**Kick-off: 200/5 A window current transformer for switchboards**

Panel builders need a metering transformer that slips over a busbar or cable and feeds an ammeter or energy meter. It must isolate the meter from the power circuit. We plan 100,000 a year.

**Electrical**
- 200/5 A, class 0.5 to IEC 61869-2 at 2.5 VA, 50 or 60 Hz
- 240 A continuous in 50 °C air, indoors
- 12 kA for one second
- 660 V systems; 3 kV test for one minute
- From primary conductor to secondary: at least 8 mm through air and 12 mm over surfaces

**Fit**
- Passes a 40 x 10 mm bar, lying or upright, or a cable up to 28 mm. Fitters thread the conductor through with the power off and one end free.
- Phases sit side by side at 85 mm centres, so no wider than that. At most 45 mm along the bar and 110 mm high, everything included.
- At most 450 g, because it often hangs on the conductor alone.
- Must also take our stock push-in panel feet, at the front and at the rear. Each end needs two slots 10.8 x 2.8 mm at the mouth, 14 mm deep, at 42.6 mm centres, with their middles 3.6 mm above the base.

**Meter connection**
- M5 screws for ring lugs, up to two 1 mm lugs on each. Leads leave to the front or rear.
- Tightened to 2 N m, with a 150 N push from the screwdriver and a 50 N pull on a lead.
- Connections must stay tight for years: an open secondary is dangerous.
- Touch-safe to IP20 when wired. Insulating outer parts must be V-0.

**Cost:** 6 US dollars ex works, assembled and tested.

**Means:** we have a press shop, a moulding hall, coil winding, a small machine shop and an assembly line with a high-voltage test bay. Regular suppliers cover castings, extrusions, resin potting, plating, heat treatment, magnetic materials, printed and converted goods, turned parts and fasteners.

# The design

**From 200 A to a ring of steel**

The ratio fixes the turns: 200 / 5 = 40. The burden is 2.5 VA / 25 A² = 0.1 ohm, so the meter takes 0.5 V. A warm winding should add about 0.038 ohm, and the core then has to supply 5 x 0.138 = 0.7 V.

A split core would be kinder to the fitter. But two joints of only 0.02 mm each need 0.48 T / (4π x 10⁻⁷) x 0.04 mm = 15 ampere-turns peak, or 11 rms. That is 5% of the primary and shows mostly as phase error: about 3 degrees, where class 0.5 allows half a degree. The conductor has a free end, so I use an uncut ring.

Nickel-iron would excite most easily. At roughly 30 dollars a kilo, though, 0.23 kg would cost more than the whole 6 dollar aim. I choose grain-oriented silicon steel, wound from 0.27 mm strip, spot welded at the end, stress-relief annealed and varnished.

The ring is 53 mm inside, 65 outside and 29 wide. With 95% steel in the build, 6 x 29 x 0.95 = 165 mm². The flux density is 0.7 / (4.44 x 50 x 40 x 165 x 10⁻⁶) = 0.48 T. A square section of the same area would be 13.2 mm thick. With winding, room and walls the case would then be about 88 mm wide, over the 85 mm phase spacing. So the ring is thin and wide.

In the fault the secondary carries at most 12,000 / 40 = 300 A, as the core saturates sooner. Copper at 180 A/mm² for one second needs 1.67 mm². Three 0.75 mm strands give 1.33, which is too little; four give 1.77 mm². One 1.5 mm wire has the same section, but it stands 0.75 mm further into the eye, where only about 0.5 mm is free. Four strands also let me trim the ratio. I wind three with 40 turns and one with 39, which raises the output by 0.25 / 40 = 0.63%. I estimate that exciting the core costs 0.66%, so the two nearly cancel. The price is handwork, since the short strand must be led out separately.

Polyester tape, 0.6 mm in all, separates core and copper, and 0.2 mm covers the winding. The finished coil is 49.6 mm inside, 68.4 outside and 32.4 wide.

**A case round a live bar**

The window crosses two 42 x 11.5 mm slots over a 31.3 mm circle, with 31.5 x 13.5 steps. Draft makes it tightest at mid-depth: 41.6 x 11.1 and 30.9 mm, which still pass the bar and the cable.

I consider a tub filled with resin. There is roughly 75 cm³ of free room round the coil, or 110 g of resin, which takes a 390 g transformer past 450 g. Two dry shells, parted halfway along the window, are lighter and need no cure. Each end of the coil gets a 3 mm foam ring squeezed into a 2 mm gap. That gives the depth: 32.4 + 2 x 2 + 2 x 1.8 = 40 mm.

The parting line is now an air path from the bar to the winding. A butt joint through the 2.5 mm tunnel wall would give 2.5 mm. I therefore let a sleeve on the rear shell run 12 mm over a thinned front tunnel, for a path of about 12 + 2 = 14 mm. The sleeve also guides the shells before the terminals, whose legs reach 8.25 mm from the seam, enter their notches.

The shells are injection moulded in V-0 PC-ABS. At this volume the tools pay, and I keep them simple: everything draws along the window, with 0.5 to 1 degree of draft on the deep faces and no slides. A lip and four hollow spigots align the halves. Four bought tubular brass rivets close them for good, sunk in corner bores.

**Terminals that must stay tight**

Screws on the front face, under an 11.7 mm cover, would make the unit over 51 mm deep. They go on a plinth on top, where height is available.

A nut trapped under the plinth would clamp the lug through plastic, which creeps. Instead each terminal is a 1.5 mm brass saddle with its own thread, so the grip holds only metal. A drawn collar gives 3 mm of M5 thread, nearly four pitches. Under the M5 x 8 screw go a spring washer (1.2), a flat washer (1) and two lugs (2). That leaves 3.8 mm of screw, enough to fill the thread past its chamfer.

The saddle stands astride the seam with a leg in each shell, 15 mm apart. Tightening gives 2 N m / 15 mm = 133 N on about 6 mm² of each leg's edge, or 22 MPa. It acts along the seam and does not pry the case open. The drafted notches grip the legs by 0.03 mm a side, so that the terminal does not work its soldered lead. Moulding tolerance and creep can use up so small a grip, so the notch's limits must be worked out before release. The screwdriver's 150 N lands on two strips of 1.4 x 9 mm, about 6 MPa, with a rib beside one and the plinth's end wall beside the other. Ears under the plinth's top resist a lift: rounded corners leave each a flat of only 0.3 x 1.5 mm, and 50 N on four of these is 28 MPa.

The leads are the winding's own ends, sleeved in varnished glass. This leaves one joint at each terminal, hooked through a hole in the tag and soldered. Each shell has a notch in one rib, so that it closes clear of the lead.

The blue cover is PC-ABS too. Arches 7.7 mm wide, in front and behind, let the lugs out; the saddle's metal starts about 7 mm inside. An M3 screw presses a central post onto the plinth and runs in a square nut boxed in between the shells. Two pegs keep the cover square. Ends flush with the plinth would leave only about 3 mm of surface between a terminal and the outside. So they stand 4 mm outside it and hang 3 mm beside it, almost to the case. The shortest way out, through the plinth's seam and under the end, is then about 7.5 mm. The ends have no openings, as the leads leave in front or behind.

**Building it**

The core is taped, wound and taped again on toroidal machines. A jig then holds the coil and both plates while the leads are soldered, away from any plastic. The rear shell lies on its back and takes a foam ring and the nut, then the coil with its terminals. The front shell follows with the second ring, and the rivets are set. Washers, terminal screws, cover and the silver film label finish it. Ratio, polarity, resistance and insulation are tested before the cover goes on.

**Check against the brief**

- Class 0.5 at 2.5 VA: to be tested at 50 and 60 Hz, above all at low current. The trim rests on my estimate of the exciting current.
- 240 A continuous at 50 °C: to be tested. The loss is under 1.5 W, and I expect the winding to run some 20 K over the air, so the case has no vents.
- 12 kA for one second: met for the copper, 300 / 1.77 = 170 A/mm² against 180. The mechanical shock is to be tested.
- 3 kV: to be tested. Distances from bar to secondary: met, about 14 mm through the tunnel's lap, against 8 mm in air and 12 mm over surfaces.
- Bar and cable: met at the tightest point, 41.6 x 11.1 mm for 40 x 10 and 30.9 mm for 28.
- Size: met, 74 wide, 40 deep and 96 mm high over the cover, within 85, 45 and 110.
- Mass: met, about 390 g of the 450 allowed.
- Feet: met, with slots of the stated size in both shells.
- Two lugs on each M5 screw, front or rear exit: met for the screw's length; how two insulated lugs pass the arches is to be tested. Whether both fit through one must first be worked out from their sleeves, and the arches enlarged if they do not.
- 2 N m, 150 N and 50 N: by hand calculation the plastic bears 28 MPa at most, where PC-ABS yields near 50 MPa, less when warm; to be tested on moulded shells, warm too.
- Lasting tightness: no plastic in the grip; to be tested by heat cycling.
- IP20: met, as the arches are far below 12.5 mm. V-0: not yet shown for shells and cover, as the grade chosen must hold its rating down to 0.75 mm, the thickness of the rear shell's lip; the label film is to be tested.
- 6 dollars: not costed; parts, labour and tools must be priced before release. Silicon steel, slide-free tools, rivets and stamped terminals serve it; the hand-led strand and hand soldering work against it.

One risk remains. Between a terminal and the outside there is about 7 mm at the arches and 7.5 mm under the cover's ends. That circuit is earthed and carries about 0.5 V, but only while it is closed: if a meter lead comes off under load, the free terminal rises to dangerous peaks. Before release that peak voltage must be measured, and both paths checked against it. The riveted case cannot be repaired.

design.py (build123d, millimetres) builds the pieces and their assembly, and ends with product, the parts list, where each made piece names the folder of its shop programs. Its other words: bodies: what moves as one, the first standing still; joins: how the copies of a body hold; joints: a tree, each at 0 in the pose drawn; after: joints that move first; holds_by: the pair that keeps a setting, or hand, or load; order: each copy with the way it comes from, and how far; show: about six seconds of the product at work; comes_out: pulls right out; in_place: wound, tied or threaded where it sits; yearly: how many are made in a year; spec: the ratings, loads, sizes and flows of such a product; tools: tool points with their payload; harnesses: wires and cables with their ends, holds and runs, cut to length.

FILE: design.py
"""Window current transformer, 200/5 A, class 0.5, 2.5 VA."""
from math import cos, isclose, pi, radians, sin, tan

from build123d import *


DRAFT, BORE_DRAFT = 1, 0.5
PLAY, LEAD_IN = 0.15, 0.3  # a side, in moulded seats

# Case. A shell has the window on its z axis, the seam at z = 0, and y up.
WIDTH, HEIGHT, SHELL_DEPTH = 74, 81, 20
CORNER_R, EDGE_R = 4.5, 1.2
WALL, INNER_WALL = 1.8, 1.2
BAR_SLOT = (42, 11.5)  # CT window for bar 40 x 10, lying or upright
BAR_STEP = (31.5, 13.5)  # CT window for bar 30 x 10
CABLE_D, WINDOW_EDGE_R = 31.3, 0.4
TUNNEL_WALL, TONGUE_T, SLEEVE_H = 2.5, 1.1, 12  # the tunnel's halves lap: 14 mm of creepage from bar to winding
BORE_D, BORE_PITCH = 6.7, (63.5, 70.5)
BORE_FLOOR, SPIGOT_D, SPIGOT_H = 3, 6.2, 1.7
FOOT_SLOT, FOOT_X, FOOT_Y = (10.8, 2.8), 21.3, -36.9
FOOT_DEPTH = 14
FIELD_DEPTH = 0.6
LABEL_FIELD, LABEL_Y = (41, 12), 30.2
S_FIELD, S_X, S_Y = (5.8, 5.8), 26, 27.2
P_FIELD, P_Y = (17.6, 9.2), -30.4
LIP_T, LIP_H, SIDE_LIP, BOTTOM_LIP = 0.75, 1.5, 56, 48
LABEL_T, LABEL_R, LABEL_MARGIN = 0.1, 1.5, 0.4

# Plinth, which carries the terminals and the cover
PLINTH_W, PLINTH_DEPTH, PLINTH_TOP, PLINTH_R = 58, 15.5, 43.8, 1
TERMINAL_X = 21
CEILING = PLINTH_TOP - WALL
SEAT_Y = PLINTH_TOP - 0.4  # the terminals lie low, so that a lug's sleeve passes the arch
WEDGE = 0.1  # a terminal's play a side at the seam; the draft turns it into 0.03 of grip at the legs
NUT_ROOF, NUT_BOX_H = 1.4, 6  # over and round the cover's nut, from the plinth's top
RIB_X, RIB_T, RIB_H, RIB_DEPTH = 14.5, 1.4, 9, 16
RIB_NOTCH_H, RIB_NOTCH_DEPTH, RIB_NOTCH_R = 6.2, 8, 3  # a lead's way to its tag; the depth counts from the seam
PEG_D, PEG_H, PEG_X = 2.5, 1.5, 8

# Cover
COVER_W, COVER_D, COVER_H, COVER_EDGE_R = 66, 2 * PLINTH_DEPTH, 11.7, 1
SKIRT_H = 3  # the ends hang beside the plinth: 7.5 mm from a terminal to the outside
HOOD_R, HOOD_SLOPE = 3, 14
WELL_W, WELL_RIM = 23, 9
LUG_ARCH = (7.7, 7.8)  # passes an insulated lug for up to 6 mm2
COVER_WALL, POST_D, POST_H = 1.4, 6, 8

# Coil: 200 A / 40 turns = 5 A; 0.7 V on 165 mm2 of steel is 0.48 T at 50 Hz
PRIMARY_AMPS, SECONDARY_AMPS, HZ = 200, 5, 50
TURNS = PRIMARY_AMPS // SECONDARY_AMPS
STRAND_TURNS = [TURNS, TURNS, TURNS, TURNS - 1]  # the short strand gives back the 0.6% that excites the core
WIRE_D = 0.75  # 2.8 A/mm2; 170 A/mm2 in a fault of 12 kA
CORE_ID, CORE_OD, CORE_W, STRIP_T = 53, 65, 29, 0.27
CORE_WRAP_T, WINDING_T, WINDING_GAP, OUTER_WRAP_T = 0.6, 0.9, 8, 0.2
PAD_ID, PAD_OD, PAD_T = 51, 67, 3  # drawn free; the coil squeezes it by a third
RING_R, CORE_BUILD = (CORE_OD + CORE_ID) / 4, (CORE_OD - CORE_ID) / 2

# Leads: the winding's own ends, their strands twisted together in varnished glass sleeving
LEAD_MM2 = len(STRAND_TURNS) * pi * WIRE_D ** 2 / 4
LEAD_AMPS = 1.2 * SECONDARY_AMPS  # the continuous rating
LEAD_D, LEAD_ANGLE, LEAD_SLIT = 2.8, 10, 8  # over the sleeve; off the coil's top; along the outer wrap
LEAD_RISE, LEAD_BEND = 20, 70  # degrees out of the wrap, and from along the coil toward the tag
TAPE_Y, LEAD_ROOT, LEAD_FREE = 7, 7.7, 21.3  # the tape's place off the seam; lengths before and after it

# Terminal plate: a tapped saddle astride the seam, for lugs with a 5.3 hole (stud M5)
PLATE_T, PLATE_W, PLATE_BEND_R = 1.5, 10, 1.5
WING_L, NECK_W, PLATE_CORNER_R = 9, 7, 0.6
LEG_PITCH, SHORT_LEG, TAG_LEG = 15, 6, 10
EAR_DROP, TAG_HOLE_D, TAG_HOLE_DROP = 3.2, 2.2, 6.6
COLLAR_H = 1.5

# Standard parts; the screws are tightened to 2 N m (M5) and 0.3 N m (M3)
M5, M5_PITCH = 5, 0.8
M3, M3_PITCH, M3_HOLE = 3, 0.5, 3.4
TERMINAL_SCREW = dict(d=M5, length=8, head_d=9.5, head_h=3.7)  # shank
COVER_SCREW = dict(d=M3, length=12, head_d=5.6, head_h=2.4)  # shank
NUT_AF, NUT_H = 5.5, 1.8  # DIN 562 M3
WASHER_ID, WASHER_OD, WASHER_T = 5.3, 10, 1
SPRING_ID, SPRING_OD, SPRING_T, SPRING_SLIT = 5.1, 9.2, 1.2, 0.6
RIVET_D, RIVET_T, RIVET_HEAD_D, RIVET_CURL_D, RIVET_HEAD_H = 4, 0.3, 6, 5.3, 0.65

SIDES = (-1, 1)
STANDING, HANGING = (Align.CENTER, Align.MIN), (Align.CENTER, Align.MAX)


def window_outline():
    with BuildSketch() as outline:
        Circle(CABLE_D / 2)
        for turn in (0, 90):
            Rectangle(*BAR_SLOT, rotation=turn)
            Rectangle(*BAR_STEP, rotation=turn)
    return outline.sketch


def shell_outside(front):
    """A shell before it is hollowed."""
    face = Plane.XY.offset(SHELL_DEPTH)
    with BuildPart() as shell:
        with BuildSketch():
            RectangleRounded(WIDTH, HEIGHT, CORNER_R)
        extrude(amount=SHELL_DEPTH, taper=DRAFT)
        fillet(shell.edges().group_by(Axis.Z)[-1], EDGE_R)
        # Plinth
        with BuildSketch():
            with Locations((0, HEIGHT / 2)):
                Rectangle(PLINTH_W, 2 * PLINTH_TOP - HEIGHT)
        extrude(amount=PLINTH_DEPTH, taper=BORE_DRAFT)
        corners = shell.edges().filter_by_position(Axis.Z, PLINTH_DEPTH - PLAY, PLINTH_DEPTH + PLAY).group_by(SortBy.LENGTH)[0]
        fillet(corners, PLINTH_R)
        # Window
        with BuildSketch(face.reverse()):
            add(window_outline())
        extrude(amount=SHELL_DEPTH + 1, taper=BORE_DRAFT, mode=Mode.SUBTRACT)
        fillet(shell.faces().sort_by(Axis.Z)[-1].inner_wires()[0].edges(), WINDOW_EDGE_R)
        # Rivet bores
        with BuildSketch(face.reverse()):
            with GridLocations(*BORE_PITCH, 2, 2):
                Circle(BORE_D / 2)
        extrude(amount=SHELL_DEPTH - BORE_FLOOR, taper=BORE_DRAFT, mode=Mode.SUBTRACT)
        with BuildSketch(Plane.XY.offset(BORE_FLOOR).reverse()):
            with GridLocations(*BORE_PITCH, 2, 2):
                Circle(RIVET_D / 2 + PLAY)
        extrude(amount=2 * BORE_FLOOR, taper=BORE_DRAFT, mode=Mode.SUBTRACT)
        # Slots for the feet, which the fitter pushes in
        with BuildSketch(face):
            with Locations([(side * FOOT_X, FOOT_Y) for side in SIDES]):
                Rectangle(*FOOT_SLOT)
        extrude(amount=-FOOT_DEPTH, taper=BORE_DRAFT, mode=Mode.SUBTRACT)
        # Fields for the polarity marks and the label
        with BuildSketch(face):
            with Locations((0, P_Y)):
                Rectangle(*P_FIELD)
            with Locations([(side * S_X, S_Y) for side in SIDES]):
                Rectangle(*S_FIELD)
            if front:
                with Locations((0, LABEL_Y)):
                    Rectangle(*LABEL_FIELD)
        extrude(amount=-FIELD_DEPTH, mode=Mode.SUBTRACT)
    return shell.part


def tunnel(wall):
    """The window grown by a wall, on past the seam."""
    with BuildPart() as body:
        with BuildSketch(Plane.XY.offset(SHELL_DEPTH).reverse()):
            add(window_outline())
            offset(amount=wall)
        extrude(amount=SHELL_DEPTH + SLEEVE_H, taper=BORE_DRAFT)
    return body.part


def coil_room():
    """The hollow of a shell, between its rivet bosses."""
    floor = Plane.XY.offset(SHELL_DEPTH - WALL)
    with BuildPart() as room:
        with BuildSketch() as outline:
            RectangleRounded(WIDTH - 2 * WALL, HEIGHT - 2 * WALL, CORNER_R - WALL)
            with GridLocations(*BORE_PITCH, 2, 2):
                Circle(BORE_D / 2 + INNER_WALL, mode=Mode.SUBTRACT)
            fillet(outline.vertices(), WALL / 2)
        extrude(amount=SHELL_DEPTH - WALL, taper=DRAFT)
        fillet(room.edges().group_by(Axis.Z)[-1], WALL / 4)
        # The plinth is hollow; its top is thicker where the terminals clasp it
        with BuildSketch():
            with Locations((0, CEILING)):
                Rectangle(PLINTH_W - 2 * WALL, 3 * WALL, align=HANGING)
            with Locations([(side * TERMINAL_X, SEAT_Y) for side in SIDES]):
                Rectangle(2 * (TERMINAL_X - RIB_X + RIB_T), EAR_DROP - WEDGE, align=HANGING, mode=Mode.SUBTRACT)
        extrude(amount=PLINTH_DEPTH - WALL, taper=DRAFT)
        add(tunnel(TUNNEL_WALL), mode=Mode.SUBTRACT)
        # Boxes that close the foot slots
        with BuildSketch(floor):
            with Locations([(side * FOOT_X, FOOT_Y) for side in SIDES]):
                Rectangle(*(size + 2 * INNER_WALL for size in FOOT_SLOT))
        extrude(amount=WALL - FOOT_DEPTH - INNER_WALL, taper=BORE_DRAFT, mode=Mode.SUBTRACT)
        # Ribs carry the screwdriver's push on the terminals
        with BuildSketch(floor):
            with Locations([(side * RIB_X, CEILING) for side in SIDES]):
                Rectangle(RIB_T, 2 * RIB_H)
        extrude(amount=-RIB_DEPTH, taper=BORE_DRAFT, mode=Mode.SUBTRACT)
        # The rib beside this shell's solder tag is notched, so that the case shuts clear of the lead
        with BuildSketch(Plane.YZ.offset(RIB_X)) as notch:
            with Locations((CEILING - RIB_H, 0)):
                Trapezoid(2 * RIB_NOTCH_H, RIB_NOTCH_DEPTH, 90 - DRAFT, align=STANDING)
            fillet(notch.vertices().group_by(Axis.Y)[-1], RIB_NOTCH_R)
        extrude(amount=RIB_T, both=True)
        # A box shuts the cover's nut and screw off from the coil
        with BuildSketch(floor):
            with Locations((0, PLINTH_TOP)):
                Rectangle(NUT_AF + 2 * WALL, NUT_BOX_H, align=HANGING)
        extrude(amount=-SHELL_DEPTH, taper=BORE_DRAFT, mode=Mode.SUBTRACT)
    return room.part


def hollow_shell(front):
    """What both shells have inside."""
    seats = [(side * TERMINAL_X, SEAT_Y) for side in SIDES]
    with BuildPart() as shell:
        add(shell_outside(front))
        add(coil_room(), mode=Mode.SUBTRACT)
        # Seats for the terminals' wings, and notches that wedge their necks; all have a lead-in
        with BuildSketch():
            with Locations(seats):
                Rectangle(PLATE_W + 2 * PLAY, PLATE_T, align=STANDING)
        extrude(amount=WING_L / 2 + PLATE_CORNER_R, taper=BORE_DRAFT, mode=Mode.SUBTRACT)
        with BuildSketch():
            with Locations(seats):
                Rectangle(NECK_W + 2 * WEDGE, 2 * (EAR_DROP + LEAD_IN))
        extrude(amount=(LEG_PITCH + PLATE_T) / 2 + WEDGE, taper=DRAFT, mode=Mode.SUBTRACT)
        mouths = shell.edges().group_by(Axis.Z)[0].filter_by_position(Axis.Y, SEAT_Y - EAR_DROP, SEAT_Y + WEDGE)
        chamfer([e for e in mouths if abs(abs(e.center().X) - TERMINAL_X) < PLATE_W / 2 + LEAD_IN], LEAD_IN)
        # Pocket for the cover's nut, cored behind
        with BuildSketch():
            with Locations((0, PLINTH_TOP - NUT_ROOF)):
                Rectangle(NUT_AF + 2 * PLAY, NUT_H + 2 * PLAY, align=HANGING)
        extrude(amount=NUT_AF / 2 + PLAY, mode=Mode.SUBTRACT)
        chamfer(shell.edges(Select.LAST).group_by(Axis.Z)[0], LEAD_IN)
        with BuildSketch():
            with Locations((0, CEILING)):
                Rectangle(M3_HOLE + 2 * PLAY, NUT_BOX_H - WALL - INNER_WALL, align=HANGING)
        extrude(amount=PLINTH_DEPTH - WALL, taper=BORE_DRAFT, mode=Mode.SUBTRACT)
        # Half holes for the cover's screw and pegs
        with BuildSketch(Plane.XZ.offset(-CEILING)):
            Circle(M3_HOLE / 2)
            with GridLocations(2 * PEG_X, 0, 2, 1):
                Circle(PEG_D / 2 + PLAY)
        extrude(amount=WALL + PLAY, both=True, mode=Mode.SUBTRACT)
    return shell.part


def lip_outline(play):
    """The inner edge of the seam along both sides and the bottom."""
    inset = WALL - LIP_T / 2
    with BuildSketch() as outline:
        with GridLocations(WIDTH - 2 * inset, 0, 2, 1):
            Rectangle(LIP_T + 2 * play, SIDE_LIP + 2 * play)
        with Locations((0, inset - HEIGHT / 2)):
            Rectangle(BOTTOM_LIP + 2 * play, LIP_T + 2 * play)
    return outline.sketch


def make_front_shell():
    with BuildPart() as rebate:
        Cylinder(CORE_ID / 2, 2 * (SLEEVE_H + 2 * PLAY))
        add(tunnel(TONGUE_T), mode=Mode.SUBTRACT)
    with BuildPart() as shell:
        add(hollow_shell(front=True))
        # Room for the rear shell's sleeve, lip and spigots
        add(rebate.part, mode=Mode.SUBTRACT)
        extrude(lip_outline(PLAY), LIP_H + 2 * PLAY, mode=Mode.SUBTRACT)
        with GridLocations(*BORE_PITCH, 2, 2):
            Cylinder(SPIGOT_D / 2 + PLAY, 2 * SPIGOT_H, mode=Mode.SUBTRACT)
    return shell.part


def make_rear_shell():
    with BuildPart() as sleeve:
        add(tunnel(TUNNEL_WALL))
        split(bisect_by=Plane.XY, keep=Keep.BOTTOM)
        add(tunnel(TONGUE_T + PLAY), rotation=(0, 180, 0), mode=Mode.SUBTRACT)
        chamfer(sleeve.faces().sort_by(Axis.Z)[0].inner_wires()[0].edges(), LEAD_IN)
    with BuildPart() as shell:
        add(hollow_shell(front=False))
        extrude(lip_outline(0), -LIP_H)
        # Spigots dowel the shells and shield the rivets from the terminals
        with BuildSketch():
            with GridLocations(*BORE_PITCH, 2, 2):
                Circle(SPIGOT_D / 2)
                Circle(RIVET_D / 2 + PLAY, mode=Mode.SUBTRACT)
        extrude(amount=-SPIGOT_H)
        chamfer(shell.edges().group_by(Axis.Z)[0].group_by(SortBy.LENGTH)[-1], LEAD_IN)
        # The sleeve slides over the front tunnel, and guides the shells before the terminals enter
        add(sleeve.part)
    return shell.part


def cover_outside():
    """The cover before its hoods are hollowed; it rests on the plinth at z = 0, and its ends hang lower."""
    lean = (COVER_H + SKIRT_H) * tan(radians(DRAFT))
    skirt_x = PLINTH_W / 2 + 2 * PLAY
    hood_x = WELL_W / 2 + (COVER_H - WELL_RIM) * tan(radians(HOOD_SLOPE))
    with BuildPart() as cover:
        with BuildSketch(Plane.XZ) as front:
            Polygon((0, 0), (skirt_x, 0), (skirt_x, -SKIRT_H), (COVER_W / 2, -SKIRT_H), (COVER_W / 2 - lean, COVER_H),
                    (hood_x, COVER_H), (WELL_W / 2, WELL_RIM), (0, WELL_RIM), align=None)
            fillet(front.vertices().group_by(Axis.Y)[-1], HOOD_R)
            mirror(about=Plane.YZ)
        extrude(amount=COVER_D, both=True)
        with BuildSketch(Plane.YZ):
            with Locations((0, -SKIRT_H)):
                Trapezoid(COVER_D, 2 * COVER_H, 90 - DRAFT, align=STANDING)
        extrude(amount=COVER_W, both=True, mode=Mode.INTERSECT)
        fillet([e for e in cover.edges() if abs(e.center().Y) > 1 and e.center().Z > 1], COVER_EDGE_R)
        # Sunken middle, with the screw's post
        with BuildSketch(Plane.XY.offset(WELL_RIM).reverse()):
            Rectangle(WELL_W, COVER_D - 2 * COVER_WALL)
        extrude(amount=WELL_RIM - COVER_WALL, taper=DRAFT, mode=Mode.SUBTRACT)
        with BuildSketch():
            Circle(POST_D / 2)
        extrude(amount=POST_H, taper=DRAFT)
    return cover.part


def arch_outline(width, height):
    r, spring = width / 2, height - width / 2
    foot = r + spring * tan(radians(DRAFT))
    with BuildSketch() as outline:
        with BuildLine():
            Polyline((-r, spring), (-foot, 0), (foot, 0), (r, spring))
            ThreePointArc((r, spring), (0, height), (-r, spring))
        make_face()
    return outline.sketch


def make_terminal_cover():
    with BuildPart() as hoods:
        with BuildSketch(Plane.XY.offset(-SKIRT_H)):
            with GridLocations((COVER_W + WELL_W) / 2, 0, 2, 1):
                Rectangle((COVER_W - WELL_W) / 2 - 2 * COVER_WALL, COVER_D - 2 * COVER_WALL)
        extrude(amount=SKIRT_H + COVER_H - COVER_WALL, taper=DRAFT)
        fillet(hoods.edges().group_by(Axis.Z)[-1].group_by(SortBy.LENGTH)[-1], HOOD_R - COVER_WALL)
    with BuildPart() as cover:
        add(cover_outside())
        add(hoods.part, mode=Mode.SUBTRACT)
        with BuildSketch(Plane.XZ):
            with GridLocations(2 * TERMINAL_X, 0, 2, 1):
                add(arch_outline(*LUG_ARCH))
        extrude(amount=COVER_D, both=True, mode=Mode.SUBTRACT)
        with BuildSketch():
            Circle(M3_HOLE / 2)
        extrude(amount=COVER_H, taper=BORE_DRAFT, mode=Mode.SUBTRACT)
        # Pegs keep it square on the plinth
        with BuildSketch():
            with GridLocations(2 * PEG_X, 0, 2, 1):
                Circle(PEG_D / 2)
        extrude(amount=-PEG_H)
    return cover.part


def make_ring_core():
    with BuildPart() as core:
        Cylinder(CORE_OD / 2, CORE_W)
        Hole(CORE_ID / 2)
    return core.part


def layer(under, thickness):
    """A layer round the core, over what is wound under it."""
    with BuildPart() as shell:
        with BuildSketch(Plane.XZ):
            with Locations((RING_R, 0)):
                core = Rectangle(CORE_BUILD, CORE_W)
            offset(amount=under + thickness)
            offset(core, under, mode=Mode.SUBTRACT)
        revolve(axis=Axis.Z)
    return shell.part


def make_core_wrap():
    """Tape follows the core as it was wound, and does not strain it."""
    return layer(0, CORE_WRAP_T)


def make_secondary_winding():
    with BuildPart() as winding:
        add(layer(CORE_WRAP_T, WINDING_T))
        # The turns close up in the eye; on the outside, start and finish lie apart
        with BuildSketch(Plane.XZ.offset(-RING_R)):
            Rectangle(WINDING_GAP, CORE_W)
        extrude(amount=-CORE_BUILD, mode=Mode.SUBTRACT)
    return winding.part


def make_outer_wrap():
    with BuildPart() as wrap:
        add(layer(CORE_WRAP_T + WINDING_T, OUTER_WRAP_T))
        # The leads come out between the laps, one at each shoulder
        for side in SIDES:
            with BuildSketch(Plane.ZX.rotated((0, 0, side * LEAD_ANGLE)).offset(RING_R)):
                with Locations((side * (CORE_W + LEAD_D - LEAD_SLIT) / 2, 0)):
                    SlotOverall(LEAD_SLIT, LEAD_D + 2 * PLAY)
            extrude(amount=CORE_BUILD, mode=Mode.SUBTRACT)
    return wrap.part


def make_packing_ring():
    return ring(PAD_ID, PAD_OD, PAD_T)


def make_terminal_plate():
    """Its seat is at z = 0; the solder tag is on the -y side."""
    with BuildPart() as plate:
        with BuildSketch(Plane.YZ) as section:
            with Locations((0, -TAG_LEG)):
                Rectangle(LEG_PITCH + PLATE_T, TAG_LEG + PLATE_T, align=STANDING)
                Rectangle(LEG_PITCH - PLATE_T, TAG_LEG, align=STANDING, mode=Mode.SUBTRACT)
                Rectangle(LEG_PITCH, TAG_LEG - SHORT_LEG, align=Align.MIN, mode=Mode.SUBTRACT)
            fillet(section.vertices().group_by(Axis.Y)[-2], PLATE_BEND_R)
            fillet(section.vertices().group_by(Axis.Y)[-1], PLATE_BEND_R + PLATE_T)
        extrude(amount=PLATE_W / 2, both=True)
        # Necks at the bends leave wings, which lie on the plinth, and ears, which hook under its top
        with BuildSketch(Plane.XY.offset(-EAR_DROP)):
            with GridLocations(NECK_W + PLATE_W, WING_L + LEG_PITCH, 2, 2):
                Rectangle(PLATE_W, LEG_PITCH)
        extrude(amount=TAG_LEG, mode=Mode.SUBTRACT)
        fillet([e for e in plate.edges().filter_by(Axis.X, reverse=True) if isclose(e.length, PLATE_T)], PLATE_CORNER_R)
        with BuildSketch(Plane.XZ):
            with Locations((0, -TAG_HOLE_DROP)):
                Circle(TAG_HOLE_D / 2)
        extrude(amount=LEG_PITCH, mode=Mode.SUBTRACT)
        # Drawn collar, tapped M5
        with BuildSketch():
            Circle((M5 + PLATE_T) / 2)
        extrude(amount=-COLLAR_H)
        Hole(M5 / 2)
    return plate.part


def make_rating_label():
    with BuildPart() as label:
        with BuildSketch():
            RectangleRounded(*(size - 2 * LABEL_MARGIN for size in LABEL_FIELD), LABEL_R)
        extrude(amount=LABEL_T)
    return label.part


def ring(bore, outside, thickness):
    with BuildPart() as part:
        with BuildSketch():
            Circle(outside / 2)
            Circle(bore / 2, mode=Mode.SUBTRACT)
        extrude(amount=thickness)
    return part.part


def pan_screw(d, length, head_d, head_h):
    with BuildPart() as screw:
        with BuildSketch():
            Circle(head_d / 2)
        extrude(amount=head_h)
        fillet(screw.edges().sort_by(Axis.Z)[-1], head_h / 2)
        fillet(screw.edges().sort_by(Axis.Z)[0], d / 10)
        with BuildSketch():
            Circle(d / 2)
        extrude(amount=-length)
        chamfer(screw.edges().sort_by(Axis.Z)[0], d / 8)
        # Cross recess
        for plane in (Plane.XZ, Plane.YZ):
            with BuildSketch(plane):
                Polygon((0, head_h / 5), (d / 2, head_h), (-d / 2, head_h), align=None)
            extrude(amount=d / 10, both=True, mode=Mode.SUBTRACT)
    return screw.part


def make_terminal_screw():
    return pan_screw(**TERMINAL_SCREW)


def make_cover_screw():
    return pan_screw(**COVER_SCREW)


def make_cover_nut():
    with BuildPart() as nut:
        with BuildSketch():
            Rectangle(NUT_AF, NUT_AF)
            Circle(M3 / 2, mode=Mode.SUBTRACT)
        extrude(amount=NUT_H)
    return nut.part


def make_flat_washer():
    return ring(WASHER_ID, WASHER_OD, WASHER_T)


def make_spring_washer():
    """Pressed flat by its screw."""
    with BuildPart() as washer:
        add(ring(SPRING_ID, SPRING_OD, SPRING_T))
        Box(SPRING_OD, SPRING_SLIT, SPRING_T, align=(Align.MIN, Align.CENTER, Align.MIN), mode=Mode.SUBTRACT)
    return washer.part


def make_tubular_rivet():
    """As set: the head is behind (-z), the curled tail in front."""
    with BuildPart() as rivet:
        Cylinder(RIVET_D / 2, 2 * BORE_FLOOR)
        for side, rim in zip(SIDES, (RIVET_HEAD_D, RIVET_CURL_D)):
            with BuildSketch(Plane.XY.offset(side * BORE_FLOOR)):
                Circle(rim / 2)
            extrude(amount=side * RIVET_HEAD_H)
        Hole(RIVET_D / 2 - RIVET_T)
        rims = rivet.edges().group_by(Axis.Z)
        fillet(rims[0] + rims[-1], RIVET_T)
    return rivet.part


# Heights above the base
WINDOW_Z = HEIGHT / 2
PLINTH_Z = WINDOW_Z + PLINTH_TOP
PLATE_Z = WINDOW_Z + SEAT_Y + PLATE_T
TAG_Z = PLATE_Z - PLATE_T - TAG_HOLE_DROP
HEAD_Z = PLATE_Z + WASHER_T + SPRING_T

if __name__ == "__main__":
    FRONT = Location((0, 0, WINDOW_Z), (90, 0, 0))
    REAR = Rot(0, 0, 180) * FRONT
    TERMINALS = [Location((side * TERMINAL_X, 0, 0)) for side in SIDES]
    pad, plate, rivet = make_packing_ring(), make_terminal_plate(), make_tubular_rivet()
    washer, spring, screw = make_flat_washer(), make_spring_washer(), make_terminal_screw()
    assembly = Compound(children=[
        FRONT * make_front_shell(),  # Front shell-1
        REAR * make_rear_shell(),  # Rear shell-1
        FRONT * make_ring_core(),  # Ring core-1
        FRONT * make_core_wrap(),  # Core wrap-1
        FRONT * make_secondary_winding(),  # Secondary winding-1
        FRONT * make_outer_wrap(),  # Outer wrap-1
        *[half * Pos(0, 0, SHELL_DEPTH - WALL - PAD_T) * pad for half in (REAR, FRONT)],  # Packing ring
        *[FRONT * bore * rivet for bore in GridLocations(*BORE_PITCH, 2, 2)],  # Tubular rivet
        *[Rot(0, 0, turn) * Pos(TERMINAL_X, 0, PLATE_Z - PLATE_T) * plate for turn in (180, 0)],  # Terminal plate
        *[at * Pos(0, 0, PLATE_Z) * washer for at in TERMINALS],  # Flat washer
        *[at * Pos(0, 0, PLATE_Z + WASHER_T) * spring for at in TERMINALS],  # Spring washer
        *[at * Pos(0, 0, HEAD_Z) * screw for at in TERMINALS],  # Terminal screw
        Location((0, 0, PLINTH_Z), (0, 0, 180)) * make_terminal_cover(),  # Terminal cover-1
        Location((0, 0, PLINTH_Z - NUT_ROOF - NUT_H)) * make_cover_nut(),  # Cover nut-1
        Location((0, 0, PLINTH_Z + POST_H)) * make_cover_screw(),  # Cover screw-1
        FRONT * Pos(0, LABEL_Y, SHELL_DEPTH - FIELD_DEPTH) * make_rating_label(),  # Rating label-1
    ])


def lead(net, side, plate):
    """An end of the winding. S2 comes over the rear shoulder, is taped along the coil, and bends round its screw
    to the tag in front. S1 is the same, half a turn about z, so the polarity is right whichever way round the coil goes in."""
    def turned(x, y, z):
        return [round(size, 2) for size in (side * x, side * y, z)]

    wrap_r = CORE_OD / 2 + CORE_WRAP_T + WINDING_T + OUTER_WRAP_T
    angle, rise, bend = map(radians, (LEAD_ANGLE, LEAD_RISE, LEAD_BEND))
    radial = Vector(sin(angle), 0, cos(angle))
    root = Vector(0, CORE_W / 2, WINDOW_Z) + radial * wrap_r
    tape = Vector(0, TAPE_Y, WINDOW_Z) + radial * (wrap_r + LEAD_D / 2)
    return {"name": f"{net} lead", "after": plate,
            "ends": {"coil": {"on": "Secondary winding-1", "by": "lead", "at": turned(*root),
                              "out": turned(*(radial * sin(rise) + Vector(FORWARD) * cos(rise)))},
                     # The tinned end lies on the tag's inner face, its tip hooked through the hole; lead-free solder
                     "tag": {"on": plate, "by": "solder", "at": turned(TERMINAL_X, (PLATE_T - LEG_PITCH + WIRE_D) / 2, TAG_Z),
                             "out": turned(-sin(bend), cos(bend), 0)}},
            # Polyester tape with a thermosetting adhesive keeps the sleeve on, and a pull off the last turn
            "holds": {"tape": {"by": "tape", "on": "Outer wrap-1", "at": turned(*tape), "along": turned(*FORWARD)}},
            "runs": [{"via": ["coil", LEAD_ROOT, "tape", LEAD_FREE, "tag"], "cover": "yellow sleeve"}],
            "wires": [[net, "coil.1", "tag.1", f"{LEAD_MM2:.2f} mm2 enamelled brown", LEAD_AMPS]]}


def copies(name, count=2):
    return [f"{name}-{n + 1}" for n in range(count)]


UP, FORWARD, BACKWARD = [0, 0, 1], [0, -1, 0], [0, 1, 0]
SHELLS = ("Front shell-1", "Rear shell-1")
COVER_LIFT = COVER_SCREW["length"]
UNSCREWED = 360 * COVER_LIFT / M3_PITCH
TERMINAL_OUT = 360 * TERMINAL_SCREW["length"] / M5_PITCH  # right out, for a ring lug

product = {
    "name": "Window current transformer 200/5 A",
    "yearly": 100000,
    "pieces": {
        "Front shell": {"folder": "front_shell", "material": "PC-ABS V0", "finish": "#d5dad9 plastic"},
        "Rear shell": {"folder": "rear_shell", "material": "PC-ABS V0", "finish": "#d5dad9 plastic"},
        "Terminal cover": {"folder": "terminal_cover", "material": "PC-ABS V0", "finish": "#78acd4 plastic"},
        "Ring core": {"folder": "ring_core", "material": "grain-oriented electrical steel", "finish": "steel"},
        "Core wrap": {"folder": "core_wrap", "material": "insulation winding", "finish": "white plastic"},  # polyester tape
        "Secondary winding": {"folder": "secondary_winding", "material": "copper winding", "finish": "copper"},
        "Outer wrap": {"folder": "outer_wrap", "material": "insulation winding", "finish": "yellow plastic"},  # polyester tape
        "Packing ring": {"folder": "packing_ring", "material": "foam", "finish": "dark grey foam"},
        "Terminal plate": {"folder": "terminal_plate", "material": "brass C260", "finish": "tin"},
        "Rating label": {"folder": "rating_label", "material": "polyester film", "finish": "#b9bfc6 plastic"},  # metallised film
        "Terminal screw": {"bought": "ISO7045 M5x8", "finish": "nickel"},
        "Flat washer": {"bought": "ISO7089 M5"},
        "Spring washer": {"bought": "spring lock washer DIN 127 B, size 5", "material": "spring steel", "finish": "zinc steel", "grams": 0.4},
        "Cover screw": {"bought": "ISO7045 M3x12", "finish": "nickel"},
        "Cover nut": {"bought": "square nut DIN 562 M3", "material": "steel", "finish": "zinc steel", "grams": 0.3,
                      "threads": [{"male": False, "d": M3, "pitch": M3_PITCH, "from": [0, 0, 0], "to": [0, 0, NUT_H]}]},
        "Tubular rivet": {"bought": "tubular rivet DIN 7340 B 4 x 0.3 x 8", "material": "brass C260", "finish": "nickel", "grams": 0.3},
    },
    # The washers count with the case; they lie loose once their screw is out
    "bodies": {"case": [], "cover": ["Terminal cover-1"], "cover screw": ["Cover screw-1"],
               "S1 screw": ["Terminal screw-1"], "S2 screw": ["Terminal screw-2"]},
    "joins": [*[[rivet, shell, "stake"] for rivet in copies("Tubular rivet", 4) for shell in SHELLS],
              *[[plate, shell, "press"] for plate in copies("Terminal plate") for shell in SHELLS],
              # Label and foam are self-adhesive
              ["Rating label-1", "Front shell-1", "glue"],
              ["Packing ring-1", "Rear shell-1", "glue"], ["Packing ring-2", "Front shell-1", "glue"]],
    "joints": [
        # Its screw holds the cover shut; once freed, both are taken right away by hand, not only raised
        {"name": "cover", "type": "slide", "on": "case", "moves": "cover", "at": [0, 0, PLINTH_Z], "axis": UP,
         "range": [0, COVER_LIFT], "comes_out": True, "holds_by": "hand", "after": {"cover screw": UNSCREWED}},
        {"name": "cover screw", "type": "screw", "on": "case", "moves": "cover screw", "at": [0, 0, PLINTH_Z], "axis": UP,
         "pitch": M3_PITCH, "range": [0, UNSCREWED], "comes_out": True},
        *[{"name": name, "type": "screw", "on": "case", "moves": name, "at": [side * TERMINAL_X, 0, PLATE_Z], "axis": UP,
           "pitch": M5_PITCH, "range": [0, TERMINAL_OUT], "comes_out": True, "after": {"cover screw": UNSCREWED, "cover": COVER_LIFT}}
          for name, side in zip(("S1 screw", "S2 screw"), SIDES)],
    ],
    # The bar and the meter's leads, with their M5 lugs, are the fitter's
    "harnesses": [lead(*end) for end in zip(("S1", "S2"), SIDES, copies("Terminal plate"))],
    "order": [
        {"put": ["Rear shell-1"]},
        {"put": ["Packing ring-1"], "from": FORWARD, "travel": 30},
        {"group": "coil", "steps": [
            {"put": ["Ring core-1"]},
            {"put": ["Core wrap-1"], "in_place": "wound"},
            {"put": ["Secondary winding-1"], "in_place": "wound"},
            {"put": ["Outer wrap-1"], "in_place": "wound"},
            # A jig holds the plates while the leads are soldered, clear of the plastic; they go in with the coil
            {"put": copies("Terminal plate"), "from": UP, "travel": 15}]},
        {"put": ["Cover nut-1"], "from": FORWARD, "travel": 30},
        {"put": ["@coil"], "from": FORWARD, "travel": 30},
        {"group": "front", "steps": [
            {"put": ["Front shell-1"]},
            {"put": ["Packing ring-2"], "from": BACKWARD, "travel": 30}]},
        {"put": ["@front"], "from": FORWARD, "travel": 30},
        # The rivets go in with straight tails, which are then rolled over; they are drawn as set
        {"put": copies("Tubular rivet", 4), "from": BACKWARD, "travel": 30},
        {"put": copies("Flat washer"), "from": UP, "travel": 10},
        {"put": copies("Spring washer"), "from": UP, "travel": 10},
        {"put": copies("Terminal screw"), "from": UP, "travel": 15},
        {"put": ["Terminal cover-1"], "from": UP, "travel": 15},
        {"put": ["Cover screw-1"], "from": UP, "travel": 20},
        {"put": ["Rating label-1"], "from": FORWARD, "travel": 5},
    ],
    "show": [
        {"move": {"cover screw": UNSCREWED}, "seconds": 1},
        {"move": {"cover": COVER_LIFT}, "seconds": 1},
        {"move": {"S1 screw": TERMINAL_OUT, "S2 screw": TERMINAL_OUT}, "seconds": 1},
        {"move": {"S1 screw": 0, "S2 screw": 0}, "seconds": 1},
        {"move": {"cover": 0}, "seconds": 1},
        {"move": {"cover screw": 0}, "seconds": 1},
    ],
    "spec": {
        "size": [WIDTH, 2 * SHELL_DEPTH, PLINTH_Z + COVER_H], "grams": 390,
        "mates": [["Front shell-1", "CT window 40"], ["Rear shell-1", "CT window 40"],
                  ["Terminal screw-1", "stud M5"], ["Terminal screw-2", "stud M5"]],
        # Cover and leads come off and the dead bar is unbolted; then the case slides off it
        "swap": {"pull": FORWARD, "grip": "Front shell-1", "release": "cover screw", "live": False, "tools": True},
        # Either terminal takes a screwdriver's brief push and torque, and the pull on a 2.5 mm2 lead.
        # The torque acts only once the screw is home, and its thrust stays between head and plate
        "loads": [{"on": "Terminal plate-1", "newtons": 150, "way": [0, 0, -1], "at": [-TERMINAL_X, 0, PLATE_Z]},
                  {"on": "Terminal plate-1", "newtons": 50, "way": FORWARD, "at": [-TERMINAL_X, 0, PLATE_Z]},
                  {"on": "Terminal plate-2", "newtons": 50, "way": UP, "at": [TERMINAL_X, 0, PLATE_Z]},
                  {"joint": "S1 screw", "newton_metres": 2}],
        "volts": 660, "amps": PRIMARY_AMPS, "hz": HZ, "ka": 12, "watts_lost": 1.2, "cooling": "AN", "ip": 20,
    },
}
